Hand-over after the visit, for the design office.

The customer makes cleaning equipment and sells it through dealers to contractors who wash solar parks and large roofs. Their crews work with poles, and they lose bids on tilted tables that nobody may walk on. They want a radio-controlled robot that drives on the modules and washes them with water and rotating brushes. They expect to sell 100 a year.

What it must do:
- Brush at least 1.3 m wide in one pass, with no unbrushed stripe.
- Drive at 30 m/min or more on wet glass tilted up to 20 degrees, turn there, and stand still without power.
- Cross gaps of up to 300 mm between level tables.
- Press on the glass with no more than 10 kPa on average under its running gear.
- Run 2.5 hours on one 48 V battery at a mean draw of 460 W. The battery is changed on site.
- Take water at up to 8 bar from a 13 mm garden hose with the usual quick coupling. The hose pulls with up to 50 N from any side and must not be driven over.
- Obey the radio at 250 m. A button on the machine and one on the radio must both stop it, without relying on software.

Handling:
- At most 90 kg ready to work. It must come apart so that two people never carry more than 50 kg together. Each carrying point takes 370 N.
- At most 1.6 m long and 1.65 m wide for the trailer, hose and hose support apart.
- Points for safety ropes, 500 N each.
- Brushes wear out. One person changes them on site with hand tools.

Surroundings: spray and dust to IP65, air from 0 to 40 °C.

Money: works cost of about 8,000 euros at this volume. They don't want to pay for tooling before the first season has sold.

---

## What the glass and the slope ask for

At the 90 kg limit, a 20 degree slope pulls with 90 × 9.81 × sin 20° = 302 N, and the hose adds 50 N. Turning on the spot costs more. With friction of 0.5 and 790 mm of belt on the glass it needs about 113 N on each track.

The 10 kPa limit rules out wheels. Four wheels 100 mm wide, each with a 20 mm contact patch, would press with 883 / (4 × 0.1 × 0.02) = 110 kPa. Two belts 90 mm wide with 790 mm between end axles give 6.2 kPa at 90 kg, and 5.3 kPa at the 77 kg I plan for. HDPE runners back the belt between the wheels, so the load doesn't gather under three axles.

## One half, turned round

Two tracks stand 724 mm apart, with a brush in front and one behind. The obvious layout mirrors left to right. Then both track motors lie on one axis: each needs 328 mm with its flange, and only 615 mm is free between the inner plates. They don't fit.

So I make one track unit and turn the second by 180 degrees about the upright axis, which puts the motors at opposite ends. The brush units follow the same rule, and that also solves the stripes. Each brush has two gaps of 32.5 mm where its arms pass. Turned, the gaps of one brush lie in the path of the other's bristles. Mirrored front to back, they would line up. Nearly every piece now serves both halves, which helps the cost.

## Track drive

The pulley has 32 teeth of T10, so a turn moves the belt 320 mm. At 120 rpm that is 38 m/min. Straight up the slope each track needs (302 + 50) / 2 × 0.051 m = 9.0 N m. At a friction of 0.2 the belt's runners add at most 415 × 0.2 × 0.051 = 4.2 N m. Turning there takes up to 19 N m for some seconds. A 48 V, 200 W gear motor with 25:1 gives 14 N m rated and 28 N m peak, and its spring-applied brake closes without power. It must hold 9.0 N m at the pulley, which the motor's specification doesn't state yet.

A gearbox shaft shouldn't carry belt tension. The pulley therefore runs on two bearings of its own, one on the motor flange and one on a stub in the outer plate. An Oldham coupling inside the pulley passes only torque. A rib in the belt runs in grooves in all three wheels and keeps the belt on.

## Brushes that float, and hold at a gap

With arms pivoted beyond the track ends, the robot would be some 1.77 m long. Arms beside the tracks, pivoted 353 mm from the middle, bring it to about 1.42 m at the longest point of their swing.

The brush is 160 mm across and floats on the glass. If all of a brush unit's estimated 14.5 kg lay on bristles bent to a 63 mm radius, with friction of 0.5, the drag would be 142 × 0.5 × 0.063 = 4.5 N m. The 180 W motor gives 5.2 N m at 300 rpm. It sits on the pivot axis, where its weight doesn't press on one end of the brush, and a 05B chain runs inside the hollow arm. At the 10 N m peak the chain pulls 10 / 0.0205 = 490 N.

At a 300 mm gap the far glass meets the end wheel while the middle of the robot still has 95 mm of support. A jolt, or the hose pulling down at one end, can still tip it. Then a latch in each arm stops the brush from rising, and the brush props the robot. Half its weight at 272 mm is 378 × 0.272 = 103 N m. Shared by two arms, that is 990 N on each 10 mm latch pin, 52 mm from the pivot. The plunger's long body ends about 1 mm from the ear, so the pin hardly bends. An acetal skid round the arm's tip protects the glass.

A floating brush takes weight off the tracks. For steep glass, smaller lock pins hold the arm 1 degree down. The same pins park the brush 10 degrees up, some 45 mm clear.

## Keeping the hose out of the tracks

A hose tied to the frame ends up under a belt. A boom on a free swivel carries it 965 mm out, past the furthest track corner at about 713 mm. The hose's 50 N act behind its coupling, 1.04 m out, and make 52 N m. In the 25.4 × 3 tube that leaves about 48 MPa beside the elbow weld. The spindle's stud is the tighter spot, at about 106 MPa in its 17.5 mm relief, which stainless 303 bears. Two bushes 46 mm apart take about 1.13 kN each. The rear deck is 6.35 mm thick to carry this moment. The front deck and the legs are 3 mm.

## Plate, tube and bar

At 100 a year and 8,000 euros, moulded hoods or cast side frames would need tools that the customer won't pay for yet. Side plates, ears and arms start as laser-cut 6061 plate, hoods and decks as bent 5052 sheet. Round parts are turned, and the pulley starts as catalogue toothed bar. Bores that must line up are machined after cutting. Wheels, bushes and skids are acetal, which doesn't rust. Motors, belts, chains, roller brushes, battery, enclosure, connectors, valve and nozzles are bought.

## Power, stop and water

The 48 V, 35 Ah pack holds 1,680 Wh, or 3.7 hours at 460 W when new. Stop button and radio stop relay lie in series with the contactor's coil. An open loop also disables the motor bridges and closes the brakes in hardware.

Motor cables plug into the box walls and enter the motors by glands. Water passes boom, swivel and solenoid valve, then parts into two 10 mm tubes, each feeding six nozzles. The tubes are tied to the far handle with slack for the arms' swing.

## Building it and looking after it

Tracks are built on the bench and bolted to two cross tubes. Each brush unit is complete with its ears, and slides on to dowels with four M8 bolts. Taking both off leaves about 77 − 29 = 48 kg to carry.

The middle roller would be trapped between the arms, so its ends are open on one side. With four bolts out it drops off, while hoods and arms stay on. The outer rollers slide off after one bolt each. Slots in the ear spacers let a worn brush down by up to 8 mm.

## Check against the brief

- Brushed width: met, 1.45 m per brush, no shared gap.
- Speed: met, 38 m/min at rated motor speed.
- Slope: straight up takes 9.0 + 4.2 = 13.2 of the 14 N m rated, too close while the runners' friction is a guess; it must be measured, and a slower gear taken if it is higher. Turning torque: met, 19 of 28 N m peak. Grip needs friction of (258 + 50) / 710 = 0.43 on wet glass with all the weight on the tracks, and more in a turn; to be tested, and the tread changed if it slips. Standing without power: brakes fitted, their holding torque to be specified, grip to be tested.
- Gaps of 300 mm: met by geometry on level tables; propping on a brush, and crossing on a slope, are to be tested.
- Pressure: met, 5.3 kPa.
- Running time: met at 460 W, even with a pack aged to 80 %, which lasts 1,680 × 0.8 / 460 = 2.9 h. A 25 Ah pack would be 3.2 kg lighter, but would then last only 1,200 × 0.8 / 460 = 2.1 h. As the swivel hangs 20 mm above it, the pack is long, 330 mm, and not higher; the real draw, and an aged or cold pack, are to be tested. Battery change: strap and plugs come off by hand, and the pack tilts out over the near track with just under 4 mm left below the swivel; whether one person manages its 11 kg is to be tested.
- Water at 8 bar: parts chosen for it; leak test to come. Quick coupling: met. Hose pull: static strength met, 106 MPa against a yield of about 205 MPa; fatigue there and at the elbow weld has to be worked out. Whether the hose stays clear when the robot drives toward it is to be tested; nothing takes up the slack yet, so a reel or the like must be added.
- Radio: receiver rated for 300 m; to be tested on site. Stops: met in hardware for the button; whether the receiver drives its stop relay without software is to be checked.
- Mass: estimated at 77 kg, perhaps 83 kg with all fittings; to be weighed. Carried load: about 48 kg, or up to 54 kg with all fittings, so the battery must be taken out first, which leaves 43 kg; to be weighed.
- Carrying points: met at the side handles, where 370 × 0.372 / 4 = 34 N m gives 45 MPa in the tube, and at the brush units' carrying tubes, where 370 × 0.724 / 4 = 67 N m gives 127 MPa; 6063-T6 yields at about 170 MPa. The carrier's bought bridge handles are to be tested.
- Size: met, about 1.42 × 1.47 m.
- Rope points: met for a straight pull, M8 eyes rated for 140 kg; a pull along the side plate, as when the robot drives straight up a slope, is to be tested and needs eyes with a rating for it.
- Brush change: hand tools are enough. The middle roller's core must drop 28 + 10 = 38 mm to clear the axles, and a parked brush has 45 mm below it; whether one person manages it is to be tested.
- IP65: bought units are rated for it. In each arm the lock pin's parking hole would open into the chain case if the pocket reached 31 mm above the arm's middle line, as it does below. It stops at 25.5 mm there, which leaves 2.4 mm of wall beside the cover's slot and 1.4 mm of air above the chain. The whole is to be tested.
- Heat: the pulley's large bearing seat loses its grip near 60 °C. That suits 40 °C air, but a black pulley standing dry in the sun is to be tested. How warm the drive boards and the braking resistor make the closed box has to be calculated.
- Cost: not costed; the 8,000 euros need a priced parts list before release. Repeated units, cut plate and the absence of moulds serve it.

One weak spot I can't accept: nothing senses the table's edge, so the operator and the ropes must, and 77 kg could fall on someone. Edge sensors at both ends must stop the tracks, with a button held on the radio to cross a gap; the stopping distance on wet glass is to be tested. Which sensor tells wet glass from air through the spray, how far ahead of the tracks it must sit, and how it joins the control board have to be worked out. The design still lacks these sensors, and mustn't be released without them.

Smaller weak spots are open too: the hood's far corners lie 1.1 m from the swivel, so the hose can rest on a hood there, which calls for a guide bar. Motor cables loop in the open and need guards. The brush motors have no encoder, and only a current limit finds a jam; its setting must be worked out.

design.py (build123d, millimetres) builds the pieces and their assembly, and ends with product, the parts list, where each made piece names the folder of its shop programs. Its other words: bodies: what moves as one, the first standing still; joins: how the copies of a body hold; joints: a tree, each at 0 in the pose drawn; stops: copies that meet at the end of a range; couples: gears, screws, belts and cables; rolls: how it runs on the floor; cables: drawn only; order: each copy with the way it comes from, and how far; show: about six seconds of the product at work; along: threaded on before the wire is fixed; digs: goes into the ground; yearly: how many are made in a year; spec: the ratings, loads, sizes and flows of such a product; drives: what moves each axis; tools: tool points with their payload; harnesses: wires and cables with their ends, holds and runs, cut to length. Part 1 of 4:

FILE: design.py
"""Tracked solar panel washing robot: two track units, a carrier, two brush units and a hose boom.

The second track unit and the second brush unit are the first, turned 180 degrees about z; only their spray pipes differ.
Screws in tapped metal are set with medium thread locker, taper threads with sealant; chains, brush axles and swivel are greased.
The cover and the motor of each drive arm are bedded in flange sealant.
"""
import math

from build123d import *


# ---- Stock and standards
PLATE, SHEET, THIN, GASKET_T = 7.94, 3.04, 1.52, 1
BEND_R, HOOD_BEND_R, DECK_BEND_R = 4, 2, 7  # inside radii
PITCH = {3: 0.5, 4: 0.7, 5: 0.8, 6: 1, 8: 1.25, 12: 1.75}  # ISO coarse threads
CLEAR = {3: 3.4, 4: 4.5, 5: 5.5, 6: 6.6, 8: 9, 12: 13}
SINK = 2.24  # ISO 10642 head, in diameters
G14, G14_PITCH = 13.16, 1.337  # ISO 228 G1/4
LEAD_IN = 0.5
WHEEL_BEARING, BRUSH_BEARING = (12, 17.1, 28, 8), (20, 23.8, 32, 7)  # 6001, 6804, both stainless and sealed (2RS): bore, inner ring, outside, width
FLANGE_BEARING = (45, 49, 58, 7)  # 6809, likewise

# ---- Track unit: x along the belt, y up from the axles, z outboard from the belt's middle
TRACK_GAUGE, AXLE_Z, AXLE_X = 724, 70, 395
BELT_W, BELT_PITCH, PULLEY_TEETH = 90, 10, 32  # T10, 1900 long
PITCH_R = PULLEY_TEETH * BELT_PITCH / (2 * math.pi)
PULLEY_R, WHEEL_R, BELT_BACK_R, FOAM_R = 50, 47.5, 53, 66
PAD_PITCH, PAD_GAP, SIPE = 20, 2, (2, 2.5)
GUIDE_W, GUIDE_R, GROOVE_W, GROOVE_R = 10, 43.5, 11, 43  # rib that keeps the belt on its wheels
RUNNER_X, RUNNER_Y, RUNNER_L, RUNNER_T, RUNNER_NOSE = 192, -47, 254, 15.875, 8  # the runners back the belt between the wheels
RUNNER_SCREW, RUNNER_THREAD = (75, 6), 19
PLATE_R, PLATE_IN = 52, 46.5
PLATE_OUT = PLATE_IN + PLATE
LONG_WINDOW, END_WINDOW = (13, 172, -32, 30), (277, 350, -35, 35)  # x from, to; y from, to
PORT_HOLE_AT, PORT_HOLE_D = (220, 8), 34
SLOT_X, SLOT_L, SLOT_W = -399, 54, 8
SPACER_D, SPACER_THREAD = 15.875, 16
SPIGOT, SPIGOT_WASHER = (10, 3), (6.4, 17, 3)  # spacers and stub stand in reamed holes, which holds the pulley's two bearings in line
SMALL_HOLES, SMALL_HOLE_D, PLATE_SCREW_AT = [(378, -38), (-400, -23)], 3.5, (400, -44)  # for accessories
AXLE_D, IDLER_AXLE_L, AXLE_FLATS, FLATS_FROM = 11.98, 133, 7.7, PLATE_IN - 0.2
WHEEL_RECESS_D, WHEEL_SEAT_Z, WHEEL_BORE_D = 76, 27, 24
WHEEL_SPACER_WALL, WHEEL_SPACER_L, BEARING_SPACER_L = 1.5, 19.3, 2 * (WHEEL_SEAT_Z - WHEEL_BEARING[3])
PULLEY_HOLES, PULLEY_HOLE, PULLEY_HOLE_R, PULLEY_ROOM = 6, (23, 38), 28, (55, 39)  # the coupling lies in the room
RIM_HOLE, RIM_HOLE_R = (9, 44), 36.5  # twelve round the room; those that lie between the large holes go right through
FLANGE_D, FLANGE_FLATS, FLANGE_T, FLANGE_PCD = 100, 76, 8, 88
FLANGE_SPIGOT, FLANGE_BORE, FLANGE_L = 50, 36, 25.5  # its journal bears the pulley, so the gearbox gives only torque
MOTOR_FACE = -PLATE_OUT - FLANGE_T
OLDHAM_D, TENON, TENON_PLAY, SLIDER_T = 41.275, (14, 8), 0.1, 7.5  # Oldham coupling for 0.5 of offset; 15 MPa on the tenons at 28 N m
DOG_HUB, DOG_L, DOG_RECESS, SHAFT_WASHER = (26, 27), 43, (21, 12.5), (5.3, 20, 1.5)
WHEEL_TIGHT, PULLEY_TIGHT = 0.2, (0.02, 0.03)  # seats for bearings with C3 play: in acetal it stays tight to 90 C, in aluminium (N7) to 74 C (6001) and 60 C (6809)
BLOCK_X, BLOCK, BLOCK_SCREW_Y = -436, (15.875, 25, 12.7), 7.5
TENSION_Z = PLATE_OUT + BLOCK[2] / 2
EYE_AT = (180, 38)
HANDLE_AT, HANDLE_REACH, HANDLE_D, HANDLE_WALL, HANDLE_HOLE = (186, 8), 68, 22.225, 3, 22.5
BRACKET_T, BRACKET_W, BRACKET_SCREW_Y = 9.53, 32, 9
HANDLE_L = 2 * HANDLE_AT[0] + BRACKET_T
CROSS_X, CROSS_Y, CROSS_D, CROSS_WALL = 258, 15, 31.75, 2.4
PLUG_L, PLUG_RIM = 28, 5
CROSS_L = TRACK_GAUGE + 2 * (PLATE_IN - PLUG_RIM)

# ---- Gear motors, one flange for all four
MOTOR_D, MOTOR_PILOT, MOTOR_PCD, MOTOR_SHAFT, MOTOR_KEY, MOTOR_KEYWAY = 72, 48, 64, 14, 5, 2.3
TRACK_MOTOR_L, BRUSH_MOTOR_L, GLAND_AT, GLAND_SEAT, GLAND_ANGLE = 320, 295, 270, 34, 180
TRACK_SHAFT, BRUSH_SHAFT, SHAFT_THREAD = (5, 30), (4.5, 14), 12.5  # shoulder and length; hubs slide on by hand; DIN 332 M5 in the end
TRACK_CABLE, BRUSH_CABLE, RING_T = 9, 7, 1  # cables' diameters, thickness of a ring terminal
SLEEVE_D, SLEEVE_WALL, SLEEVE_FROM, SLEEVE_L = 76, 1.9, 18, 336
SLEEVE_SLOT = 23  # the sleeve goes on from the shaft's end, and its slot passes gland and lead
WRAP_FROM, WRAP_L, WRAP_T, GLAND_HOLE = 28, 300, 1, 28  # a 19 mm socket passes the hole
SEAM_ANGLE, SEAM_W, SEAM_GAP, SEAM_BEND_R, SEAM_ROOT, SEAM_RIVET_PITCH = -140, 10, 0.1, 1.5, 6, 120  # the wrap is laid round the motor and riveted shut

# ---- Ears and arms: x along the arm from its pivot, z from the cover toward the motor
BRUSH_D, ARM_L, ARM_ANGLE, ARM_RANGE = 160, 272, 21, (-4, 30)  # on the lower stop the bristles bend by 17
ARM_SINK = -3
ARM_LIGHT = -1  # on the lock pins the bristles bend by only 5, which leaves weight on the tracks for steep glass
ARM_PARK = 10  # parked on the lock pins, the bristles hang 45 clear, and the water tubes stay under the boom
BITE_SETTING = 8  # slots in the ear spacers let a worn brush down
ARM_REACH, ARM_DROP = ARM_L * math.cos(math.radians(ARM_ANGLE)), ARM_L * math.sin(math.radians(ARM_ANGLE))
PIVOT_X, PIVOT_Z = 353, BRUSH_D / 2 + ARM_DROP
EAR_R, EAR_WINDOW, EAR_WINDOW_FLOOR, EAR_WINDOW_END, EAR_BORE = 71, (41, 63), 27, 190, 20
EAR_SCREW_X, EAR_SCREW_Y = (312, 376, 410), 30
EAR_STANDOFF, EAR_BAR_H, EAR_GAP = 25.4, 25.4, 9
EAR_SCREWS = [(x - PIVOT_X, AXLE_Z + EAR_SCREW_Y - PIVOT_Z) for x in EAR_SCREW_X]
HEAD_WAY, EAR_FOOT = (17, 8), EAR_SCREWS[0][1] - 10  # width and depth of the grooves for the spacer's screw heads
EAR_BAR = (EAR_SCREWS[0][0] - HEAD_WAY[0] / 2, EAR_SCREWS[-1][0] + HEAD_WAY[0] / 2)
EAR_BOLTS, EAR_DOWELS = ([(x, -75) for x in row] for row in ((-24.5, -9.5), (5.5, 40)))  # a brush unit comes off with its ears; the key passes under the arm
EAR_WASHER = (8.7, 13.5, 2)  # wedge-locking pair
DOWEL_D, DOWEL_L, DOWEL_SEAT, DOWEL_HOLE = 8, 32, 7.98, 8.2
HEAD_R, TIP_R, BODY_T, ARM_RIM = 66, 38, 19.05, 10
ARM_T = SHEET + BODY_T
POCKET_DEPTH, POCKET_R, CHAIN_WAY, ISLAND, POCKET_CORNER = 11, 38, (-31, 25.5), (24, 27, 5), 6.5  # above the chain, a wall stays round the lock pin's parking hole
CHAIN_GUIDE_X, CHAIN_GUIDE, GUIDE_WAIST = 153, (174, 33, 10), (118, -24, 26)  # holds both strands off the islands; centre and radius of its waist
SLIPPER_BACK, SLIPPER_R, SLIPPER_L, SLIPPER_HOLE, SLIPPER_BOLT_L = 156, 12, 19.5, (5.2, 12), 45  # a bolt from below pushes the slack strand up to 16 into the waist, which takes up 7 of chain
DRAIN_Z = 7.5  # M6 at the pocket's lowest point: open in the idle arm; in the drive arm a plug, for draining and greasing
SKID_T, SKID_W, SKID_Z, SKID_BACK, SKID_NOSE = 6, 15, 8.5, 55, 30  # lands on the glass when the brush props the robot at a gap
RING_R, TUBE_ANGLE, PLUNGER_ANGLES = 52, 120, (0, 240)  # carrying tube and plungers share one circle
PLUNGER_PIN, PLUNGER_THREAD, PLUNGER_PLAY, PIN_DRAWN = 10, 30, 0.3, 8
LOCK_R, LOCK_ANGLE = 61, 41
LOCK_PIN, LOCK_THREAD, PIN_SLOT, PIN_SLOT_DEPTH = 6, (10, 16), 6.35, 5  # M10 x 1
AXLE_HOLE, COVER_HOLE = 28, 24.5  # the bearing's seal closes the one, a V-ring the other
COVER_SCREWS = [(29, 50), (-58, 0), (29, -50), (130, 47.5), (130, -47.5), (245, 35.5), (245, -35.5)]
KEEPER_R, KEEPER = 20.8, (4.3, 12, 1)  # ISO 7093 washers that hold the idle arm's bearing in its seat
RIB_BOLTS = [(174, 9), (174, -9)]
TRUNNION_D, TRUNNION_FLANGE, TRUNNION_L, TRUNNION_SPIGOT, TRUNNION_PCD = 16, (40, 6.8), 42, 12, 29
BUSH_FLANGE, PIVOT_PIN_Z, CLIP_HOLE, CLIP_NECK = (30, 2), -32, 4.3, (20, 6)
CAP_D, CAP_L, CAP_STEM, CAP_TOTAL, CAP_RING = 28, 30, 18, 68, (16, 5)
CAP_Z = -EAR_GAP - PLATE - 0.8  # the play takes up the scatter of the track gauge
CARRY_D, CARRY_WALL = 19.05, 3
CLAMP, CLAMP_CAP, CLAMP_T, CLAMP_GAP = (13, 57), (14, 42), 12.7, 0.8  # height from the tube's axis, and width; two screws draw the cap down on the tube
CLAMP_SCREW, CAP_SCREW_Y = (-6.7, 23), 14.5
CLAMP_PIN, CLAMP_PIN_SEAT, CARRY_PIN_HOLE = (4, 8), 3.98, 4.2  # a pin in each cap enters the tube and sets the arms at the track gauge
CARRY_PINS = [BODY_T + CLAMP_T / 2 + z for z in (0, TRACK_GAUGE)]
CARRY_L = sum(CARRY_PINS)
CHAIN_PITCH, SPROCKET_TEETH, SPROCKET_W = 8, 16, 10.5  # ISO 606 05B-1
SPROCKET_HUB, HUB_SCREW_Z, LINK_R = 30, 4.8, 3.55
SPROCKET_R = CHAIN_PITCH / 2 / math.sin(math.pi / SPROCKET_TEETH)
FLOOR_Z = SHEET + POCKET_DEPTH
CHAIN_Z = FLOOR_Z - SPROCKET_W / 2

# ---- Brush: three rollers on tubes with pressed-in sleeves, which are screwed to a short axle in each arm
CORE_D, CORE_BORE, TUFT_ROWS, TUFT_PITCH = 56, 35.2, 48, 12
BRUSH_TUBE_D, BRUSH_TUBE_WALL, TUBE_SETBACK = 34.925, 1.9, 60
BRUSH_AXLE_D, BRUSH_AXLE_L, AXLE_SHOULDER, NOSE_D, NOSE_L = 19.97, 140, 2, 23.5, 6.5
SLEEVE_COLLAR, AXLE_SLEEVE_D, AXLE_SLEEVE_L, SLEEVE_TIGHT = (3, 30), 31.5, 65, 0.07  # lengths from the roller's end
CROSS_BOLT_AT, CROSS_BOLT_SEAT, CROSS_BOLT_HOLE, SEAT_W, DOG_HOLE = 18, 15.5, 8.5, 15.875, 13.5  # the bolt's head lies sunk in the core and drives it
MIDDLE_BOLTS, MIDDLE_COLLAR, MIDDLE_HOLLOW = (CROSS_BOLT_AT, 42), (SLEEVE_COLLAR[0], 66), 25
DROP_SLOT, DROP_CORNER = (20.4, 61), 6.35  # both ends of the middle roller are open on one side: with its four bolts out it drops off the axles
AXLE_TURN = 9 * 360 / SPROCKET_TEETH
BRUSH_KEY, KEYSEAT_DEPTH = (6, 6, 10), 3.5  # DIN 6885 B
STACK = (FLOOR_Z - SPROCKET_W, FLOOR_Z + BRUSH_BEARING[3] + AXLE_SHOULDER)  # sprocket, bearing and shoulder, between the sleeves' noses
AXLE_MID, AXLE_HALF_GAP = sum(STACK) / 2, (STACK[1] - STACK[0]) / 2 + NOSE_L
ROLLER_SHORT, ROLLER_MIDDLE, ROLLER_LONG = 244, TRACK_GAUGE - 2 * AXLE_HALF_GAP, 450

# ---- Hood: x outward and y up from the brush's axis
HOOD_SHORT, HOOD_LONG = 250, 451.5
HOOD_BACK, HOOD_CREST, HOOD_BROW, HOOD_FRONT, HOOD_TOP = -105, -43, 30, 95, 101  # middle of the sheet
HOOD_SLOPES, HOOD_HEM, HOOD_LIP = (30, 20), -20, 62
HAND_HOLE, HAND_HOLE_L, HAND_HOLE_R, DRIP_HOLE = (45, 46), 122, 20, 4
CORNER_HOLE_D, CORNER_HOLE_IN, CORNER_HOLE_AT = 22, 22, 47
STRIP_AT, STRIP_W, RIVET_IN, RIVET_D = 62.5, 9, 40, 3  # stiffening strip on the front slope
RIB_R, RIB_BANDS, RIB_HOLE, RIB_NOSE_R = 82, (5.5, 4.5), 5.6, 11
GRIP_AT, PIPE_AT, PIPE_D, PIPE_WALL, PIPE_HOLE = (-36, 87), (74, 64), 15.875, 3, 16.3
HOOD_ENDS = (-TRACK_GAUGE - HOOD_LONG, ARM_T + HOOD_SHORT)
PIPE_L = HOOD_ENDS[1] - HOOD_ENDS[0]
NOZZLES, NOZZLE_PITCH, NOZZLE_ANGLE = 6, 254, -55
NOZZLE_Z = [(k - (NOZZLES - 1) / 2) * NOZZLE_PITCH for k in range(NOZZLES)]
SPIGOT_HOLE, SADDLE_R, SADDLE_W, SADDLE_SCREW, SADDLE_LUG = 7, 11, 20, 12.5, 3  # clamp-on holders
FEED_Z = PIPE_L / 2 - CORNER_HOLE_IN
SKIRT_T, SKIRT_Y, SKIRT_SCREW_Y, WALL_SCREW_Y = 2, (-44, 0), -8, 35

# ---- Carrier: the product's axes, about the carrier's own middle
CARRIER_Y = -35
SOCKET_TUBE, SOCKET_WALL, SOCKET_TUBE_L, CARRIER_BOLT_Y = (44.45, 38.1), 3, 244, 75
CARRIER_PIN, CARRIER_PIN_HOLE = (12.7, 2, SOCKET_TUBE[1] - SOCKET_WALL), 13  # pins the cross tube and bears the bolt's pull
SOCKET_TOP = AXLE_Z + CROSS_Y + CROSS_D / 2 + SOCKET_WALL
TRAY_X, TRAY_L, TRAY_FLOOR, TRAY_TOP, TRAY_LOW = CROSS_X - SOCKET_TUBE[0] / 2, 470, 56, 129, 80
TRAY_HOLES = [(0, -198, 120, 40), (0, 198, 120, 40), (-135, -172, 66, 66), (-135, 172, 66, 66), (79, 0, 150, 200)]
LEG_X, LEG_W, LEG_FOOT, LEG_BOLT = TRAY_X - 1.5 * SHEET, 180, 104, (55, 117)
DECK_Z, DECK_SCREW_Y = 287, 78
DECKS = {"front": (152, 182, 10, 77, 66), "rear": (-44, -125, 16, 118, 92)}  # inner edge, bend, slope, length of and screws on the slope
DECK_T = {"front": SHEET, "rear": 6.35}  # the rear deck bears the boom's moment
BRACE_X, BRACE_Y, BRACE_W = (-58, 167), 111, 28
POST_D, POST_L, POST_THREAD = 12.7, DECK_Z - DECK_T["rear"] - TRAY_FLOOR, 15
BATTERY_X, BATTERY_Y, BATTERY, SHOE_W, SHOE_LIP, STRAP_W = -135, -47, (124, 330, 154), 124, 18, 25  # the valve's lead passes its far end, so it reaches to the near side
BOX_X, BOX, LID_H, BOX_WALL, BOX_R = 79, (256, 364, 164), 39, 4, 12
LID_SCREW, BOX_BOSS, BOSS_H = (117, 171), (100, 135), 20
BOX_RIM, BOX_STRAP_W = 16, 50
FRONT_SOCKETS, SWITCH_Z, LAMP_AT = [(73, 104), (-73, 104), (73, 50), (-73, 50)], 58, (127, 117)
BACK_SOCKETS, STOP_AT, VALVE_GLAND_AT = [(88, 54), (-88, 54), (-88, 114)], (30, 142), (148, 130)
RADIO_AT, RADIO = (-36, 148), (66, 84, 34)
PANEL, PANEL_T, BOSS_THREAD, STANDOFF_H = (236, 290), 4.76, 8, 8  # mounting plate
DRIVE_BOARD, CONTROL_BOARD, BOARD_T, BOARD_EDGE = (110, 120), (110, 84), 1.6, 4.5
BOARDS = [((58, -62), DRIVE_BOARD), ((-58, -62), DRIVE_BOARD), ((58, 70), CONTROL_BOARD)]
CONTACTOR_AT, FUSE_AT, MINUS_AT, RESISTOR_AT, RESISTOR_H = (-72, 40), (-72, 100), (-16, 40), (46, 13), 12
TIE_POSTS, TIE_POST_H, LEG_TIE = [(-34, 14), (-8, 116)], 80, (74, 180)
GEAR_SCREWS = [(x + s * dx, y + s * dy) for (x, y), dx, dy in ((CONTACTOR_AT, 28, 0), (FUSE_AT, 34, 0), (MINUS_AT, 0, 20), (RESISTOR_AT, 15, 0)) for s in (-1, 1)]

# ---- Boom: z from the underside of the deck
SWIVEL_X, BOOM_ANGLE = -95, 242
SWIVEL_D, SWIVEL_DEPTH, NECK_D, NECK_L, SPINDLE_D, PORT_Z = 41, 42, 30, 12, 20, -21
SEAL_Z, SEAL_GROOVE, SEAL_BORE, WATER_D = (-32, -8), (17, 2.65), 20.2, 9  # O-rings 17 x 2
SWIVEL_BUSH, BUSH_SEAT = (20.1, 22.05, 8), 22  # two bushes bear the boom; as sold, and their H7 seat, which closes the bore to 20.045 on the 19.95 spindle
SPINDLE_FOOT, COLLAR, COLLAR_FLATS, STUD_D, STUD_L = -47, (31, 12.2, 22), 27, 20, 18.5
ELBOW_SEAL, SEAL_LAND = (17.5, 20.5, 5.5), (20.3, 2.5)  # O-ring 17 x 2: groove, bore and its depth; the land that backs it
ELBOW_MOUTH = (22, 30)  # lead-in, wider than the free ring: diameter and angle
CLIP_Z = -SWIVEL_DEPTH - 1.3  # DIN 471 groove, 19 x 1.3
ELBOW, BOOM_Z = (44.45, 31.75, 50), 55
BOOM_D, BOOM_WALL, BOOM_FROM, BOOM_TO = 25.4, 3, 12, 965
TIP_SPIGOT, TIP_COLLAR, NIPPLE = (19.2, 20), (28, 16), (16, 22)  # nipple of the garden quick coupling
VALVE_Y, VALVE_L, NIPPLE_L, NIPPLE_BORE = 101, 46, 100, 7

UP = (Align.CENTER, Align.CENTER, Align.MIN)
DOWN = (Align.CENTER, Align.CENTER, Align.MAX)
FLIP, TURN, UPRIGHT = Rot(180, 0, 0), Rot(0, 180, 0), Rot(90, 0, 0)
BOTH = (-1, 1)


# ---- Features that many pieces share
def polar(r, angle):
    return r * math.cos(math.radians(angle)), r * math.sin(math.radians(angle))


def facing(point, way):
    """A place whose z points along way."""
    return Plane(point, z_dir=way).location


def corners(x, y):
    return [(i * x, j * y) for i in BOTH for j in BOTH]


def half_section(points):
    """Half of a turned piece, from (diameter, z) points."""
    return Face(Wire.make_polygon([(d / 2, 0, z) for d, z in points]))


def bent_section(path, thickness, radius):
    """Bent sheet seen along its bends; path is the middle of the sheet."""
    with BuildSketch() as section:
        with BuildLine():
            FilletPolyline(*path, radius=radius + thickness / 2)
        trace(line_width=thickness)
    return section.sketch


def belted(r1, r2, length):
    """Two circles, length apart along x, and what lies between their tangents."""
    angle = math.degrees(math.acos((r1 - r2) / length))
    (x1, y1), (x2, y2) = polar(r1, angle), polar(r2, angle)
    with BuildSketch() as outline:
        with BuildLine():
            ThreePointArc((x1, y1), (-r1, 0), (x1, -y1))
            Line((x1, -y1), (length + x2, -y2))
            ThreePointArc((length + x2, -y2), (length + r2, 0), (length + x2, y2))
            Line((length + x2, y2), (x1, y1))
        make_face()
    return outline.sketch


def window(x0, x1, y0, y1, radius):
    with Locations(((x0 + x1) / 2, (y0 + y1) / 2)):
        RectangleRounded(abs(x1 - x0), abs(y1 - y0), radius, mode=Mode.SUBTRACT)


def circles(places, d):
    with Locations(*places):
        Circle(d / 2, mode=Mode.SUBTRACT)


def drilled(places, d, depth):
    with Locations(*places):
        Cylinder(d / 2, depth, align=DOWN, mode=Mode.SUBTRACT)


def pointed(places, d, depth):
    """Blind holes that end in the drill's point."""
    drilled(places, d, depth)
    with Locations(*[at * Pos(0, 0, -depth) for at in places]):
        Cone(0, d / 2, 0.3 * d, align=DOWN, mode=Mode.SUBTRACT)


def tapped(places, d, depth):
    """Blind threads; the drill goes three pitches further."""
    drilled(places, d, depth)
    drilled(places, round(d - PITCH[d], 1), depth + 3 * PITCH[d])


def countersunk(places, d, depth):
    drilled(places, CLEAR[d], depth)
    with Locations(*places):
        Cone(0, SINK * d / 2, SINK * d / 2, align=DOWN, mode=Mode.SUBTRACT)


def hexagon(flats, z0, z1, mode=Mode.ADD):
    outline = Wire.make_polygon([(*polar(flats / math.sqrt(3), 30 + 60 * k), z0) for k in range(6)])
    extrude(Face(outline), z1 - z0, dir=(0, 0, 1), mode=mode)


def tube(d, wall, length, align=UP):
    Cylinder(d / 2, length, align=align)
    Cylinder(d / 2 - wall, length, align=align, mode=Mode.SUBTRACT)


# ---- Track unit
SPACERS = [(s * EAR_SCREW_X[0], EAR_SCREW_Y) for s in BOTH]
BLOCK_SCREWS = [(BLOCK_X, s * BLOCK_SCREW_Y) for s in BOTH]
EYES = [(s * EYE_AT[0], EYE_AT[1]) for s in BOTH]
HANDLE_SCREWS = [(x, HANDLE_AT[1] + y) for x, y in corners(HANDLE_AT[0], BRACKET_SCREW_Y)]
RUNNER_SCREWS = [(x + dx, RUNNER_Y + RUNNER_SCREW[1]) for x, dx in corners(RUNNER_X, RUNNER_SCREW[0])]
MOTOR_SCREWS, BRUSH_MOTOR_SCREWS, FLANGE_SCREWS = ([polar(d / 2, angle + 90 * k) for k in range(4)] for d, angle in ((MOTOR_PCD, 45), (MOTOR_PCD, 0), (FLANGE_PCD, 45)))


def track_plate_outline(end_window_from):
    with BuildSketch() as outline:
        SlotCenterToCenter(2 * AXLE_X, 2 * PLATE_R)
        for s in BOTH:
            window(s * LONG_WINDOW[0], s * LONG_WINDOW[1], *LONG_WINDOW[2:], 14)
            window(s * end_window_from, s * END_WINDOW[1], *END_WINDOW[2:], 12)
            circles([(s * PORT_HOLE_AT[0], PORT_HOLE_AT[1])], PORT_HOLE_D)
        with Locations(*SPACERS):
            Circle(10)  # lobes that carry the spacers
        circles(SPACERS, SPIGOT[0])
        with Locations((SLOT_X, 0)):
            SlotOverall(SLOT_L, SLOT_W, mode=Mode.SUBTRACT)
    return outline.sketch


def make_outer_plate():
    with BuildPart() as plate:
        extrude(track_plate_outline(END_WINDOW[0]), PLATE)
        with Locations((0, 0, PLATE)):
            drilled([(s * CROSS_X, CROSS_Y) for s in BOTH], CLEAR[12], PLATE)
            drilled(EYES, 8, PLATE)
            drilled(HANDLE_SCREWS, CLEAR[5], PLATE)
            drilled([*BLOCK_SCREWS, PLATE_SCREW_AT], 4, PLATE)
            drilled(SMALL_HOLES, SMALL_HOLE_D, PLATE)
            drilled([(x, EAR_SCREW_Y) for x in EAR_SCREW_X[1:]], 6, PLATE)
            drilled([(AXLE_X, 0)], SPIGOT[0], PLATE)
            countersunk([(0, 0)], 6, PLATE)
            countersunk(RUNNER_SCREWS, 5, PLATE)
    return plate.part


def make_inner_plate():
    with BuildPart() as plate:
        extrude(track_plate_outline(CROSS_X + CROSS_D / 2 + PLATE), PLATE)
        with Locations((0, 0, PLATE)):
            drilled([(s * CROSS_X, CROSS_Y) for s in BOTH], CROSS_D + 0.35, PLATE)
            drilled(BLOCK_SCREWS, 4, PLATE)
            drilled([(-x, EAR_SCREW_Y) for x in EAR_SCREW_X[1:]], 6, PLATE)
            drilled([(AXLE_X, 0)], FLANGE_SPIGOT, PLATE)
            drilled([(AXLE_X + x, y) for x, y in FLANGE_SCREWS], 5, PLATE)
        countersunk([FLIP], 6, PLATE)
        countersunk([Pos(x, y) * FLIP for x, y in RUNNER_SCREWS], 5, PLATE)
    return plate.part


RUNNER_GROOVE = -RUNNER_Y - GROOVE_R


def make_belt_runner():
    with BuildPart() as runner:
        Box(RUNNER_L, RUNNER_T, 2 * PLATE_IN, align=(Align.CENTER, Align.MIN, Align.CENTER))
        fillet(runner.edges().filter_by(Axis.Z).group_by(Axis.Y)[0], RUNNER_NOSE)
        Box(RUNNER_L, 2 * RUNNER_GROOVE, GROOVE_W, mode=Mode.SUBTRACT)
        tapped([facing((x, RUNNER_SCREW[1], z), (0, 0, z)) for x, z in corners(RUNNER_SCREW[0], PLATE_IN)], 5, RUNNER_THREAD)
    return runner.part


def rod_profile(d, length):
    return [(d - 2 * LEAD_IN, 0), (d, LEAD_IN), (d, length - LEAD_IN), (d - 2 * LEAD_IN, length)]


def tapped_rod(d, length, thread, depth):
    with BuildPart() as rod:
        revolve(half_section([(0, 0), *rod_profile(d, length), (0, length)]))
        tapped([FLIP, Pos(0, 0, length)], thread, depth)
    return rod.part


SPIGOT_PROFILE = [(SPIGOT[0] - 0.02 - 2 * LEAD_IN, -SPIGOT[1]), (SPIGOT[0] - 0.02, LEAD_IN - SPIGOT[1]), (SPIGOT[0] - 0.02, 0)]
SPACER_END = [(d, PLATE_IN - z) for d, z in [*SPIGOT_PROFILE, (SPACER_D, 0)]]


def make_plate_spacer():
    end = SPACER_END[0][1]
    with BuildPart() as spacer:
        revolve(half_section([(0, end), *SPACER_END, *[(d, -z) for d, z in reversed(SPACER_END)], (0, -end)]))
        tapped([turn * Pos(0, 0, end) for turn in (Pos(), FLIP)], 6, SPACER_THREAD + SPIGOT[1])
    return spacer.part


def make_middle_axle():
    return tapped_rod(AXLE_D, 2 * PLATE_IN, 6, SPACER_THREAD)


def make_idler_axle():
    half = IDLER_AXLE_L / 2
    with BuildPart() as axle:
        revolve(half_section([(0, 0), *rod_profile(AXLE_D, IDLER_AXLE_L), (0, IDLER_AXLE_L)]))
        with Locations(*[(0, y, half + z) for y, z in corners(AXLE_FLATS, half)]):
            Box(2 * AXLE_D, AXLE_FLATS, 2 * (half - FLATS_FROM), mode=Mode.SUBTRACT)  # flats that slide in the slots
        drilled([facing((AXLE_D, 0, half + s * TENSION_Z), (1, 0, 0)) for s in BOTH], 4, 2 * AXLE_D)
    return axle.part


def make_wheel_spacer():
    with BuildPart() as spacer:
        tube(SPACER_D, WHEEL_SPACER_WALL, WHEEL_SPACER_L)
    return spacer.part


def make_bearing_spacer():
    with BuildPart() as spacer:
        tube(SPACER_D, WHEEL_SPACER_WALL, BEARING_SPACER_L)
    return spacer.part


STUB_SHOULDER = PLATE_IN - BELT_W / 2
STUB_L = STUB_SHOULDER + WHEEL_BEARING[3] + 1
STUB_PROFILE = [*SPIGOT_PROFILE, (17, 0), (17, STUB_SHOULDER), (AXLE_D, STUB_SHOULDER), *rod_profile(AXLE_D, STUB_L)[2:]]


def make_pulley_stub():
    with BuildPart() as stub:
        revolve(half_section([(6, -SPIGOT[1]), *STUB_PROFILE, (6, STUB_L)]))
    return stub.part


JOURNAL_D, JOURNAL_FROM = FLANGE_BEARING[0] - 0.02, -MOTOR_FACE - BELT_W / 2 - 0.3  # the pulley floats 0.3 between flange and stub
FLANGE_OUTSIDE = [*rod_profile(FLANGE_D, FLANGE_T)[:2], (FLANGE_D, FLANGE_T), (FLANGE_SPIGOT - 0.03, FLANGE_T), (FLANGE_SPIGOT - 0.03, FLANGE_T + PLATE),
                  (FLANGE_BEARING[1] - 0.5, JOURNAL_FROM), (JOURNAL_D, JOURNAL_FROM), *rod_profile(JOURNAL_D, FLANGE_L)[2:]]
FLANGE_INSIDE = [(MOTOR_PILOT + 0.03 + 2 * LEAD_IN, 0), (MOTOR_PILOT + 0.03, LEAD_IN), (MOTOR_PILOT + 0.03, 4.5), (FLANGE_BORE, 4.5), (FLANGE_BORE, FLANGE_L)]


def make_motor_flange():
    with BuildPart() as flange:
        revolve(half_section(FLANGE_OUTSIDE + FLANGE_INSIDE[::-1]))
        Box(FLANGE_FLATS, FLANGE_FLATS, FLANGE_L, align=UP, mode=Mode.INTERSECT)
        with Locations((0, 0, FLANGE_T)):
            countersunk(MOTOR_SCREWS, 5, FLANGE_T)
            drilled(FLANGE_SCREWS, CLEAR[5], FLANGE_T)
    return flange.part


DOG_PROFILE = [*rod_profile(*DOG_HUB)[:2], DOG_HUB, (OLDHAM_D, DOG_HUB[1])]
DOG_MOUTH = [(MOTOR_SHAFT + 2 * LEAD_IN, 0), (MOTOR_SHAFT, LEAD_IN)]


def make_drive_dog():
    with BuildPart() as dog:
        revolve(half_section([*reversed(DOG_MOUTH), *DOG_PROFILE, (OLDHAM_D, DOG_L), (MOTOR_SHAFT, DOG_L)]))
        keyway(MOTOR_SHAFT, MOTOR_KEY, MOTOR_KEYWAY, 2 * DOG_L)  # DIN 6885
        with Locations((0, 0, DOG_L)):
            drilled([(0, 0)], *DOG_RECESS)
            Box(TENON[0], OLDHAM_D, TENON[1], align=DOWN, mode=Mode.SUBTRACT)
    return dog.part


def make_coupling_slider():
    with BuildPart() as slider:
        Box(OLDHAM_D + 2, OLDHAM_D + 2, SLIDER_T)
        Box(OLDHAM_D + 2, TENON[0] - TENON_PLAY, SLIDER_T / 2 + TENON[1], align=UP)
        Box(TENON[0] - TENON_PLAY, OLDHAM_D + 2, SLIDER_T / 2 + TENON[1], align=DOWN)
        Cylinder(OLDHAM_D / 2, OLDHAM_D, rotation=(0, 0, 45), mode=Mode.INTERSECT)
    return slider.part


def seat_profile(mouth, tight, bearing=WHEEL_BEARING, bore=WHEEL_BORE_D):
    """Seat of a bearing, from its mouth inward."""
    d, floor = bearing[2] - tight, mouth - bearing[3]
    return [(d + 2 * LEAD_IN, mouth), (d, mouth - LEAD_IN), (d, floor), (bore, floor)]


WHEEL_RIM = [(2 * WHEEL_R, BELT_W / 2 - 1), (2 * WHEEL_R - 2, BELT_W / 2)]
WHEEL_INSIDE = [(WHEEL_RECESS_D, BELT_W / 2), (WHEEL_RECESS_D, WHEEL_SEAT_Z), *seat_profile(WHEEL_SEAT_Z, WHEEL_TIGHT)]
PULLEY_FLOOR = PULLEY_ROOM[1] - BELT_W / 2
PULLEY_OUTBOARD = seat_profile(BELT_W / 2, PULLEY_TIGHT[0])  # shoulders, stub and flange hold the bearings endwise
PULLEY_INBOARD = [*[(d, -z) for d, z in seat_profile(BELT_W / 2, PULLEY_TIGHT[1], FLANGE_BEARING, PULLEY_ROOM[0])], (PULLEY_ROOM[0], PULLEY_FLOOR), (WHEEL_BORE_D, PULLEY_FLOOR)]
GROOVE = [(2 * r, s * GROOVE_W / 2) for r, s in ((GROOVE_R, -1), (PLATE_R, -1), (PLATE_R, 1), (GROOVE_R, 1))]


def make_track_wheel():
    half = WHEEL_RIM + WHEEL_INSIDE
    with BuildPart() as wheel:
        revolve(half_section(half + [(d, -z) for d, z in reversed(half)]))
        revolve(half_section(GROOVE), mode=Mode.SUBTRACT)
    return wheel.part


def keyway(bore, width, depth, length):
    Box(bore / 2 + depth, width, length, align=(Align.MIN, Align.CENTER, Align.CENTER), mode=Mode.SUBTRACT)


def make_drive_pulley():
    with BuildPart() as pulley:
        with BuildSketch():
            Circle(PULLEY_R)
            with PolarLocations(0, PULLEY_TEETH):  # DIN 7721 T10
                Polygon((WHEEL_R - 0.2, -2), (PULLEY_R + 0.3, -3.3), (PULLEY_R + 0.3, 3.3), (WHEEL_R - 0.2, 2), align=None, mode=Mode.SUBTRACT)
        extrude(amount=BELT_W / 2, both=True)
        revolve(half_section(GROOVE), mode=Mode.SUBTRACT)
        revolve(half_section([(0, BELT_W / 2), *PULLEY_OUTBOARD, *reversed(PULLEY_INBOARD), (0, -BELT_W / 2)]), mode=Mode.SUBTRACT)
        with BuildSketch(Plane.XY.offset(PULLEY_FLOOR)):
            SlotOverall(PULLEY_ROOM[0] - 1, TENON[0])
        extrude(amount=TENON[1], mode=Mode.SUBTRACT)
        for face, r, hole in ((Pos(), PULLEY_HOLE_R, PULLEY_HOLE), (FLIP, RIM_HOLE_R, RIM_HOLE)):
            pointed([face * Pos(*polar(r, (k + 0.5) * 360 / PULLEY_HOLES), BELT_W / 2) for k in range(PULLEY_HOLES)], *hole)
        with PolarLocations(RIM_HOLE_R, PULLEY_HOLES):
            Hole(RIM_HOLE[0] / 2)
    return pulley.part


def make_tension_block():
    with BuildPart() as block:
        Box(*BLOCK, align=UP)
        drilled([(0, s * BLOCK_SCREW_Y, BLOCK[2]) for s in BOTH], CLEAR[4], BLOCK[2])
        drilled([facing((BLOCK[0] / 2, 0, BLOCK[2] / 2), (1, 0, 0))], CLEAR[4], BLOCK[0])
    return block.part


def make_handle_bracket():
    with BuildPart() as bracket:
        with BuildSketch():
            Rectangle(HANDLE_REACH, BRACKET_W, align=(Align.MIN, Align.CENTER))
            with Locations((HANDLE_REACH, 0)):
                Circle(BRACKET_W / 2)
            circles([(HANDLE_REACH, 0)], HANDLE_HOLE)
        extrude(amount=BRACKET_T)
        tapped([facing((0, s * BRACKET_SCREW_Y, BRACKET_T / 2), (-1, 0, 0)) for s in BOTH], 5, 12)
    return bracket.part


def make_handle_tube():
    with BuildPart() as handle:
        tube(HANDLE_D, HANDLE_WALL, HANDLE_L, Align.CENTER)
    return handle.part


EAR_LOCK = polar(LOCK_R, LOCK_ANGLE - ARM_ANGLE)


def plunger_slot(angle, low, high):
    """The plunger at that angle of the arm meets the slot's ends with the arm at low and at high."""
    play = math.degrees(PLUNGER_PLAY / RING_R)
    way = Edge.make_circle(RING_R, start_angle=angle - ARM_ANGLE + low + play, end_angle=angle - ARM_ANGLE + high - play)
    SlotArc(way, PLUNGER_PIN + 2 * PLUNGER_PLAY, mode=Mode.SUBTRACT)


def make_ear():
    with BuildSketch() as opening:  # the carrying tube swings in it
        Circle(EAR_WINDOW[1])
        Circle(EAR_WINDOW[0], mode=Mode.SUBTRACT)
        Polygon((0, 0), polar(2 * EAR_R, EAR_WINDOW_END), (0, -2 * EAR_R), (2 * EAR_R, EAR_WINDOW_FLOOR), (0, EAR_WINDOW_FLOOR), align=None, mode=Mode.SUBTRACT)
        circles([EAR_LOCK], 2 * LOCK_THREAD[0])
        fillet(opening.vertices(), 3)
    with BuildPart() as ear:
        with BuildSketch() as outline:
            Circle(EAR_R)
            Polygon((EAR_BAR[0], EAR_FOOT), (EAR_BAR[1], EAR_FOOT), (EAR_R, 0), polar(EAR_R, 200), align=None)
            fillet(outline.vertices().group_by(Axis.Y)[0], 6)
            add(opening.sketch, mode=Mode.SUBTRACT)
            plunger_slot(PLUNGER_ANGLES[0], *ARM_RANGE)  # the arm's stops
            plunger_slot(PLUNGER_ANGLES[1], ARM_RANGE[0] - 0.5, 0.4)  # latched here, the brush floats, and props the robot at a gap
            for places, d in (([(0, 0)], EAR_BORE), ([EAR_LOCK], LOCK_THREAD[0]), (EAR_DOWELS, DOWEL_HOLE), (EAR_BOLTS, CLEAR[8])):
                circles(places, d)
        extrude(amount=PLATE)
    return ear.part


def make_ear_spacer():
    with BuildPart() as bar:
        with Locations((EAR_BAR[0], EAR_FOOT)):
            Box(EAR_BAR[1] - EAR_BAR[0], EAR_BAR_H, EAR_STANDOFF, align=(Align.MIN, Align.MIN, Align.MAX))
        with Locations(*EAR_SCREWS):
            Box(HEAD_WAY[0], 2 * EAR_BAR_H, HEAD_WAY[1], align=DOWN, mode=Mode.SUBTRACT)
        with BuildSketch():
            for x, y in EAR_SCREWS:
                SlotCenterPoint((x, y + BITE_SETTING / 2), (x, y), CLEAR[6])
        extrude(amount=-EAR_STANDOFF, mode=Mode.SUBTRACT)
        drilled(EAR_DOWELS, DOWEL_SEAT, EAR_STANDOFF)
        drilled(EAR_BOLTS, 8, EAR_STANDOFF)
    return bar.part


BUSH_D, BUSH_BORE, BUSH_L = EAR_BORE + 0.09, TRUNNION_D + 0.2, 9.5  # pressing closes the bore by 0.1
BUSH_PROFILE = [(BUSH_FLANGE[0], 0), BUSH_FLANGE, (BUSH_D, BUSH_FLANGE[1]), *rod_profile(BUSH_D, BUSH_L)[2:]]


def make_pivot_bush():
    with BuildPart() as bush:
        revolve(half_section([(BUSH_BORE, LEAD_IN), (BUSH_BORE + 2 * LEAD_IN, 0), *BUSH_PROFILE, (BUSH_BORE, BUSH_L)]))
    return bush.part


def make_motor_sleeve():
    with BuildPart() as sleeve:
        tube(SLEEVE_D, SLEEVE_WALL, SLEEVE_L)
        with BuildSketch(Plane.YZ):
            SlotCenterPoint((0, SLEEVE_L), (0, GLAND_AT - SLEEVE_FROM), SLEEVE_SLOT)
        extrude(amount=SLEEVE_D, mode=Mode.SUBTRACT)
    return sleeve.part


# ---- Carrier
def make_cross_tube():
    with BuildPart() as cross:
        tube(CROSS_D, CROSS_WALL, CROSS_L, Align.CENTER)
        drilled([facing((0, CROSS_D, s * CARRIER_BOLT_Y - CARRIER_Y), (0, 1, 0)) for s in BOTH], CARRIER_PIN_HOLE, 2 * CROSS_D)
    return cross.part


PLUG_D = round(CROSS_D - 2 * CROSS_WALL - 0.2, 1)
PLUG_PROFILE = [(CROSS_D - 2 * LEAD_IN, 0), (CROSS_D, LEAD_IN), (CROSS_D, PLUG_RIM), (PLUG_D, PLUG_RIM), *rod_profile(PLUG_D, PLUG_L)[2:]]


def make_tube_plug():
    with BuildPart() as plug:
        revolve(half_section([(12, 0), *PLUG_PROFILE, (12, PLUG_L)]))
    return plug.part


def make_carrier_sleeve():
    with BuildPart() as sleeve:
        with BuildSketch():
            Rectangle(*SOCKET_TUBE)
            Rectangle(SOCKET_TUBE[0] - 2 * SOCKET_WALL, SOCKET_TUBE[1] - 2 * SOCKET_WALL, mode=Mode.SUBTRACT)
        extrude(amount=SOCKET_TUBE_L / 2, both=True)
        drilled([facing((0, SOCKET_TUBE[1] / 2, s * CARRIER_BOLT_Y), (0, 1, 0)) for s in BOTH], CLEAR[8], SOCKET_WALL)
        drilled([facing((0, -SOCKET_TUBE[1] / 2, s * CARRIER_BOLT_Y), (0, -1, 0)) for s in BOTH], CARRIER_PIN_HOLE, SOCKET_WALL)
    return sleeve.part


def make_carrier_pin():
    with BuildPart() as pin:
        tube(*CARRIER_PIN)
    return pin.part


# Bent pieces have their section in x and y (up), and their bends along z.
def on_level(x, height, y=0, slope=0):
    """Plane on a sheet that falls by slope toward +x; its y is the product's."""
    return Plane((x, height, -y), x_dir=(*polar(1, -slope), 0), z_dir=(*polar(1, 90 - slope), 0))


def channel_path(half, floor, top):
    return [(-half, top), (-half, floor), (half, floor), (half, top)]


TRAY_PATH = channel_path(TRAY_X - SHEET / 2, TRAY_FLOOR - SHEET / 2, TRAY_TOP)
BOX_SCREWS = [(BOX_X + x, y) for x, y in corners(*BOX_BOSS)]
POSTS = [(BRACE_X[0], s * BRACE_Y) for s in BOTH]
STRAPS = [(BATTERY_X, SHOE_W, STRAP_W), (BOX_X, BOX[0], BOX_STRAP_W)]  # middle, span and width


def make_tray():
    with BuildPart() as tray:
        extrude(bent_section(TRAY_PATH, SHEET, BEND_R), TRAY_L / 2, both=True)
        with BuildSketch(Plane.ZY):  # the walls fall away toward the tracks
            Polygon((SOCKET_TUBE_L / 2, TRAY_TOP), (TRAY_L / 2 - 30, TRAY_LOW), (TRAY_L / 2, TRAY_LOW), (TRAY_L / 2, TRAY_TOP), align=None)
            with Locations(LEG_BOLT):
                Circle(CLEAR[6] / 2)
            mirror(about=Plane.YZ)
        extrude(amount=CROSS_X, both=True, mode=Mode.SUBTRACT)
        with BuildSketch(on_level(0, TRAY_FLOOR)):
            for x, y, width, length in TRAY_HOLES:
                with Locations((x, y)):
                    RectangleRounded(width, length, 18)
            with Locations(*BOX_SCREWS, *POSTS):
                Circle(CLEAR[5] / 2)
            for x, span, width in STRAPS:
                with Locations(*[(x + s * (span / 2 + 2), 0) for s in BOTH]):
                    SlotOverall(width + 7, 5, rotation=90)
        extrude(amount=-SHEET, mode=Mode.SUBTRACT)
    return tray.part


SHOE_PATH = channel_path(BATTERY[1] / 2 + 0.5 + SHEET / 2, SHEET / 2, SHOE_LIP)


def make_battery_shoe():
    with BuildPart() as shoe:
        extrude(bent_section(SHOE_PATH, SHEET, BEND_R), SHOE_W / 2, both=True)
        with BuildSketch(on_level(0, 0)):
            RectangleRounded(170, 70, 18)
        extrude(amount=SHEET, mode=Mode.SUBTRACT)
    return shoe.part


def deck_slope(end, along=0, above=0):
    """Plane on the middle of a deck's sloping part, so far from the bend."""
    _, bend, slope, _, _ = DECKS[end]
    way = math.copysign(1, bend)
    return Plane(on_level(bend, DECK_Z - DECK_T[end] / 2, slope=way * slope).location * Pos(way * along, 0, above))


def deck_path(end):
    edge, bend, _, length, _ = DECKS[end]
    return [(edge, DECK_Z - DECK_T[end] / 2), (bend, DECK_Z - DECK_T[end] / 2), tuple(deck_slope(end, length).origin)[:2]]


def leg_path(end):
    _, bend, slope, _, screws = DECKS[end]
    x = math.copysign(LEG_X, bend)
    outward = abs(deck_slope(end, screws).origin.X) > LEG_X
    tip = deck_slope(end, screws + (11 if outward else -11), -(DECK_T[end] + SHEET) / 2).origin
    return [(x, LEG_FOOT), (x, tip.Y + (abs(tip.X) - LEG_X) * math.tan(math.radians(slope))), (tip.X, tip.Y)]


def deck_screws(end):
    return [deck_slope(end, DECKS[end][4], DECK_T[end] / 2).location * Pos(0, s * DECK_SCREW_Y) for s in BOTH]


MAST_SCREWS = [deck_slope("front", 38, SHEET / 2).location * Pos(0, s * 15) for s in BOTH]  # for an accessory


def leg(end):
    path = leg_path(end)
    x, top = path[1]
    with BuildPart() as part:
        extrude(bent_section(path, SHEET, BEND_R), LEG_W / 2, both=True)
        with BuildSketch(Plane.ZY.offset(-x)):
            with Locations((0, (TRAY_TOP + top) / 2 - 4)):
                RectangleRounded(LEG_W - 64, top - TRAY_TOP - 40, 18)
            with Locations(*[(s * LEG_BOLT[0], LEG_BOLT[1]) for s in BOTH]):
                Circle(CLEAR[6] / 2)
            if end == "rear":
                with Locations(*[(y, LEG_TIE[1] + z) for y, z in corners(LEG_TIE[0], 7)]):
                    Circle(3)  # for the ties of the battery lead
        extrude(amount=SHEET, both=True, mode=Mode.SUBTRACT)
        drilled(deck_screws(end), CLEAR[5], DECK_T[end] + 2 * SHEET)
    return part.part


def make_front_leg():
    return leg("front")


def make_rear_leg():
    return leg("rear")


def deck(end, waist, radius):
    edge, bend, _, length, _ = DECKS[end]
    way, half = math.copysign(1, bend), BRACE_Y + BRACE_W / 2
    with BuildPart() as part:
        extrude(bent_section(deck_path(end), DECK_T[end], radius), half, both=True)
        with BuildSketch(deck_slope(end)):  # the slope narrows to the leg's width
            with BuildLine():
                Polyline((way * length, LEG_W / 2), (way * length, half + 8), (-way * 8, half + 8), (-way * 8, waist), (way * 16, waist))
                SagittaArc((way * 16, waist), (way * length, LEG_W / 2), way * (waist - LEG_W / 2) / 5)
            make_face()
            mirror(about=Plane.XZ)
        extrude(amount=2 * DECK_T[end], both=True, mode=Mode.SUBTRACT)
        with BuildSketch(on_level(0, DECK_Z)):
            with Locations(*[(BRACE_X[way > 0], s * BRACE_Y) for s in BOTH]):
                Circle(CLEAR[5] / 2)
            if end == "rear":
                with Locations((SWIVEL_X, 0)):
                    Circle(NECK_D / 2 + 0.15)
                with Locations(*[(edge - BRACE_W - 40, s * (waist + 20)) for s in BOTH]):
                    RectangleRounded(80, 40, 8)  # leaves a lug for each post
        extrude(amount=-2 * DECK_T[end], mode=Mode.SUBTRACT)
        drilled(deck_screws(end) + (MAST_SCREWS if end == "front" else []), CLEAR[5], 2 * DECK_T[end])
    return part.part


def make_front_deck():
    return deck("front", BRACE_Y + BRACE_W / 2, BEND_R)


def make_rear_deck():
    return deck("rear", 100, DECK_BEND_R)


def make_cross_brace():
    span = BRACE_X[1] - BRACE_X[0]
    with BuildPart() as brace:
        with BuildSketch() as outline:
            for s in BOTH:
                SlotCenterPoint((0, 0), (span / 2, s * BRACE_Y), BRACE_W)
            fillet(outline.vertices().sort_by_distance((0, 0, 0))[:4], 8)
            circles(corners(span / 2, BRACE_Y), CLEAR[5])
        extrude(amount=SHEET)
    return brace.part


def make_deck_post():
    return tapped_rod(POST_D, POST_L, 5, POST_THREAD)


def board_holes(size):
    return corners(size[0] / 2 - BOARD_EDGE, size[1] / 2 - BOARD_EDGE)


STANDOFFS = [(x + i, y + j) for (x, y), size in BOARDS for i, j in board_holes(size)]


def make_mounting_plate():
    with BuildPart() as plate:
        with BuildSketch():
            RectangleRounded(*PANEL, 8)
            for s in BOTH:
                window(-80, 80, s * (PANEL[1] / 2 - 20), s * PANEL[1], 6)  # room for the parts in the end walls
            circles(corners(*BOX_BOSS), CLEAR[5])
            circles(STANDOFFS, 3)
            circles(GEAR_SCREWS + TIE_POSTS, 4)
        extrude(amount=PANEL_T)
    return plate.part


def board(size):
    with BuildPart() as part:
        with BuildSketch():
            Rectangle(*size)
            circles(board_holes(size), 3.2)
        extrude(amount=BOARD_T)
    return part.part


def make_drive_board():
    return board(DRIVE_BOARD)


def make_control_board():
    return board(CONTROL_BOARD)


# ---- Brush unit
TUBE_AT = polar(RING_R, TUBE_ANGLE)
*LOCK_ENDS, PARK_AT = [polar(LOCK_R, LOCK_ANGLE - a) for a in (1.5, ARM_LIGHT, ARM_PARK)]  # the lock pin only bears the brush's weight
PLUNGERS = [polar(RING_R, a) for a in PLUNGER_ANGLES]
CLAMP_PLACE = Rot(0, 0, TUBE_ANGLE) * Pos(RING_R, 0)
CLAMP_SCREWS = [tuple((CLAMP_PLACE * Pos(CLAMP_SCREW[0], s * CLAMP_SCREW[1])).position)[:2] for s in BOTH]
TRUNNION_SCREWS = [polar(TRUNNION_PCD / 2, 120 * k) for k in range(3)]
KEEPERS = [(ARM_L + x, y) for x, y in (polar(KEEPER_R, ARM_ANGLE + 90 * s) for s in BOTH)]  # shut by screws in the drive arm
CARRY_HOLE, ARM_THREAD, ARM_PILOT, BRUSH_SEAT_D = 19.5, 11, MOTOR_PILOT + 0.2, BRUSH_BEARING[2] - 0.01
FLANK_ANGLE = -math.degrees(math.acos((HEAD_R - TIP_R) / ARM_L))

*SKID_SCREWS, DRAIN, SLIPPER_THREAD = [Pos(ARM_L, 0, z) * Rot(0, 0, angle) * facing((TIP_R, -back, 0), (1, 0, 0)) for z, angle, back in (
    (SKID_Z, SKID_NOSE / 2, 0), (SKID_Z, FLANK_ANGLE, SKID_BACK - 10), (DRAIN_Z, ARM_ANGLE - 90, 0), (CHAIN_Z - SHEET, FLANK_ANGLE, SLIPPER_BACK))]
SLIPPER_IN = (SLIPPER_THREAD.position.Y + SPROCKET_R + LINK_R + SLIPPER_R) / math.sin(math.radians(FLANK_ANGLE)) + SLIPPER_R - SLIPPER_L  # from the arm's flank, on a new chain


def lock_slot(start, width):
    with BuildSketch() as slot:
        SlotCenterPoint((Vector(start) + Vector(LOCK_ENDS[1])) / 2, start, width)
    return slot.sketch


def arm_pocket():
    """Room for the chain, with islands for a plunger and for the rib bolts."""
    with BuildSketch() as pocket:
        add(belted(HEAD_R - ARM_RIM, TIP_R - ARM_RIM, ARM_L))
        Rectangle(2 * HEAD_R, 2 * HEAD_R, mode=Mode.SUBTRACT)
        Circle(POCKET_R)
        with Locations((0, CHAIN_WAY[0])):
            Rectangle(2 * HEAD_R, CHAIN_WAY[1] - CHAIN_WAY[0], align=(Align.MIN, Align.MIN))
        fillet(pocket.vertices().filter_by_position(Axis.X, 1, HEAD_R + 1), POCKET_CORNER)
        circles(PLUNGERS[:1], ISLAND[0])
        with Locations((RIB_BOLTS[0][0], 0)):
            RectangleRounded(*ISLAND, mode=Mode.SUBTRACT)
    return pocket.sketch


def make_arm():
    floor = POCKET_DEPTH
    with BuildPart() as arm:
        extrude(belted(HEAD_R, TIP_R, ARM_L), BODY_T, dir=(0, 0, 1))
        for cut, depth in ((arm_pocket(), floor), (lock_slot(LOCK_ENDS[0], PIN_SLOT), PIN_SLOT_DEPTH)):
            extrude(cut, depth, dir=(0, 0, 1), mode=Mode.SUBTRACT)
        drilled([Pos(*PARK_AT) * FLIP], PIN_SLOT, PIN_SLOT_DEPTH)
        drilled([Pos(ARM_L, 0, floor) * FLIP], BRUSH_SEAT_D, BRUSH_BEARING[3])
        with Locations((ARM_L, 0, floor)):
            Cone(BRUSH_BEARING[2] / 2 + 0.3, BRUSH_BEARING[2] / 2 - 0.7, 1, align=UP, mode=Mode.SUBTRACT)
        drilled([Pos(*p) * FLIP for p in COVER_SCREWS] + SKID_SCREWS, 4, ARM_THREAD)
        drilled([DRAIN], 6, ARM_RIM + 1)
        drilled([SLIPPER_THREAD], 5, ARM_RIM + 1)
        with Locations((0, 0, BODY_T)):
            for places, d in (([(0, 0)], ARM_PILOT), (BRUSH_MOTOR_SCREWS, CLEAR[5]), ([(ARM_L, 0)], AXLE_HOLE), ([TUBE_AT], CARRY_HOLE), (PLUNGERS, 16), (CLAMP_SCREWS, 5),
                              (KEEPERS, 4), (RIB_BOLTS, CLEAR[5]), (COVER_SCREWS, 3.3)):
                drilled(places, d, BODY_T)
    return arm.part


def make_chain_guide():
    with BuildPart() as guide:
        with BuildSketch() as outline:
            with Locations((CHAIN_GUIDE_X, 0)):
                SlotOverall(*CHAIN_GUIDE[:2])
            circles([GUIDE_WAIST[:2]], 2 * GUIDE_WAIST[2])
            fillet(outline.vertices().sort_by_distance((*GUIDE_WAIST[:2], 0))[:2], SLIPPER_R)
            with Locations((RIB_BOLTS[0][0], 0)):
                RectangleRounded(ISLAND[0] + 0.3, ISLAND[1] + 0.3, ISLAND[2], mode=Mode.SUBTRACT)
        extrude(amount=CHAIN_GUIDE[2])
    return guide.part


def make_chain_slipper():
    with BuildPart() as slipper:
        with BuildSketch():
            SlotOverall(2 * SLIPPER_L, 2 * SLIPPER_R)
            Rectangle(2 * SLIPPER_L, 4 * SLIPPER_R, align=(Align.MIN, Align.CENTER), mode=Mode.SUBTRACT)
        extrude(amount=CHAIN_GUIDE[2] / 2, both=True)
        drilled([facing((0, 0, 0), (1, 0, 0))], *SLIPPER_HOLE)
    return slipper.part


def make_arm_skid():
    with BuildPart() as skid:
        with BuildSketch() as band:
            add(belted(HEAD_R + SKID_T, TIP_R + SKID_T, ARM_L))
            add(belted(HEAD_R, TIP_R, ARM_L), mode=Mode.SUBTRACT)
            with Locations(Pos(ARM_L, 0) * Rot(0, 0, FLANK_ANGLE)):
                Polygon((0, 0), (0, -SKID_BACK), (HEAD_R, -SKID_BACK), (HEAD_R, HEAD_R), polar(HEAD_R, SKID_NOSE - FLANK_ANGLE), align=None, mode=Mode.INTERSECT)
            fillet(band.vertices().sort_by(Axis.X)[:2] + band.vertices().sort_by(Axis.X)[-2:], 2)
        extrude(amount=SKID_W)
        for places, d in ((SKID_SCREWS, CLEAR[4]), ([DRAIN], CLEAR[6])):
            drilled([Pos(0, 0, SKID_W / 2 - SKID_Z) * at * Pos(0, 0, SKID_T) for at in places], d, 2 * SKID_T)
    return skid.part


def make_arm_cover():
    with BuildPart() as cover:
        with BuildSketch():
            add(belted(HEAD_R, TIP_R, ARM_L))
            add(lock_slot(PARK_AT, 7), mode=Mode.SUBTRACT)
            for places, d in (([(0, 0)], TRUNNION_SPIGOT), ([(ARM_L, 0)], COVER_HOLE), ([TUBE_AT], CARRY_HOLE),
                              (PLUNGERS, 16.5), (RIB_BOLTS, CLEAR[5]), (COVER_SCREWS, CLEAR[4])):
                circles(places, d)
        extrude(amount=SHEET)
        countersunk([(x, y, SHEET) for x, y in TRUNNION_SCREWS], 3, SHEET)
    return cover.part


TRUNNION_PROFILE = [(TRUNNION_SPIGOT - 1.05, -2.8), (TRUNNION_SPIGOT - 0.05, -2.3), (TRUNNION_SPIGOT - 0.05, 0), (TRUNNION_FLANGE[0], 0), TRUNNION_FLANGE,
                    (TRUNNION_D - 0.05, TRUNNION_FLANGE[1]), (TRUNNION_D - 0.05, TRUNNION_L - 1), (TRUNNION_D - 2.05, TRUNNION_L)]


def make_trunnion():
    with BuildPart() as trunnion:
        revolve(half_section([(0, TRUNNION_PROFILE[0][1]), *TRUNNION_PROFILE, (0, TRUNNION_L)]))
        drilled([(x, y, TRUNNION_FLANGE[1]) for x, y in TRUNNION_SCREWS], 3, TRUNNION_FLANGE[1])
        drilled([Rot(0, 0, -ARM_ANGLE) * facing((TRUNNION_D, 0, -PIVOT_PIN_Z), (1, 0, 0))], CLIP_HOLE, 2 * TRUNNION_D)
    return trunnion.part


CAP_RING_Z, CAP_BORE_L = CAP_TOTAL - 5.5, 26
CAP_GROOVES = [(CAP_RING[0], CAP_RING_Z - CAP_RING[1] / 2, CAP_RING[1]), (CLIP_NECK[0], CAP_Z - PIVOT_PIN_Z - CLIP_NECK[1] / 2, CLIP_NECK[1])]
CAP_PROFILE = [*rod_profile(CAP_D, CAP_L)[:2], (CAP_D, CAP_L), (CAP_STEM, CAP_L + 5), *rod_profile(CAP_STEM, CAP_TOTAL)[2:]]
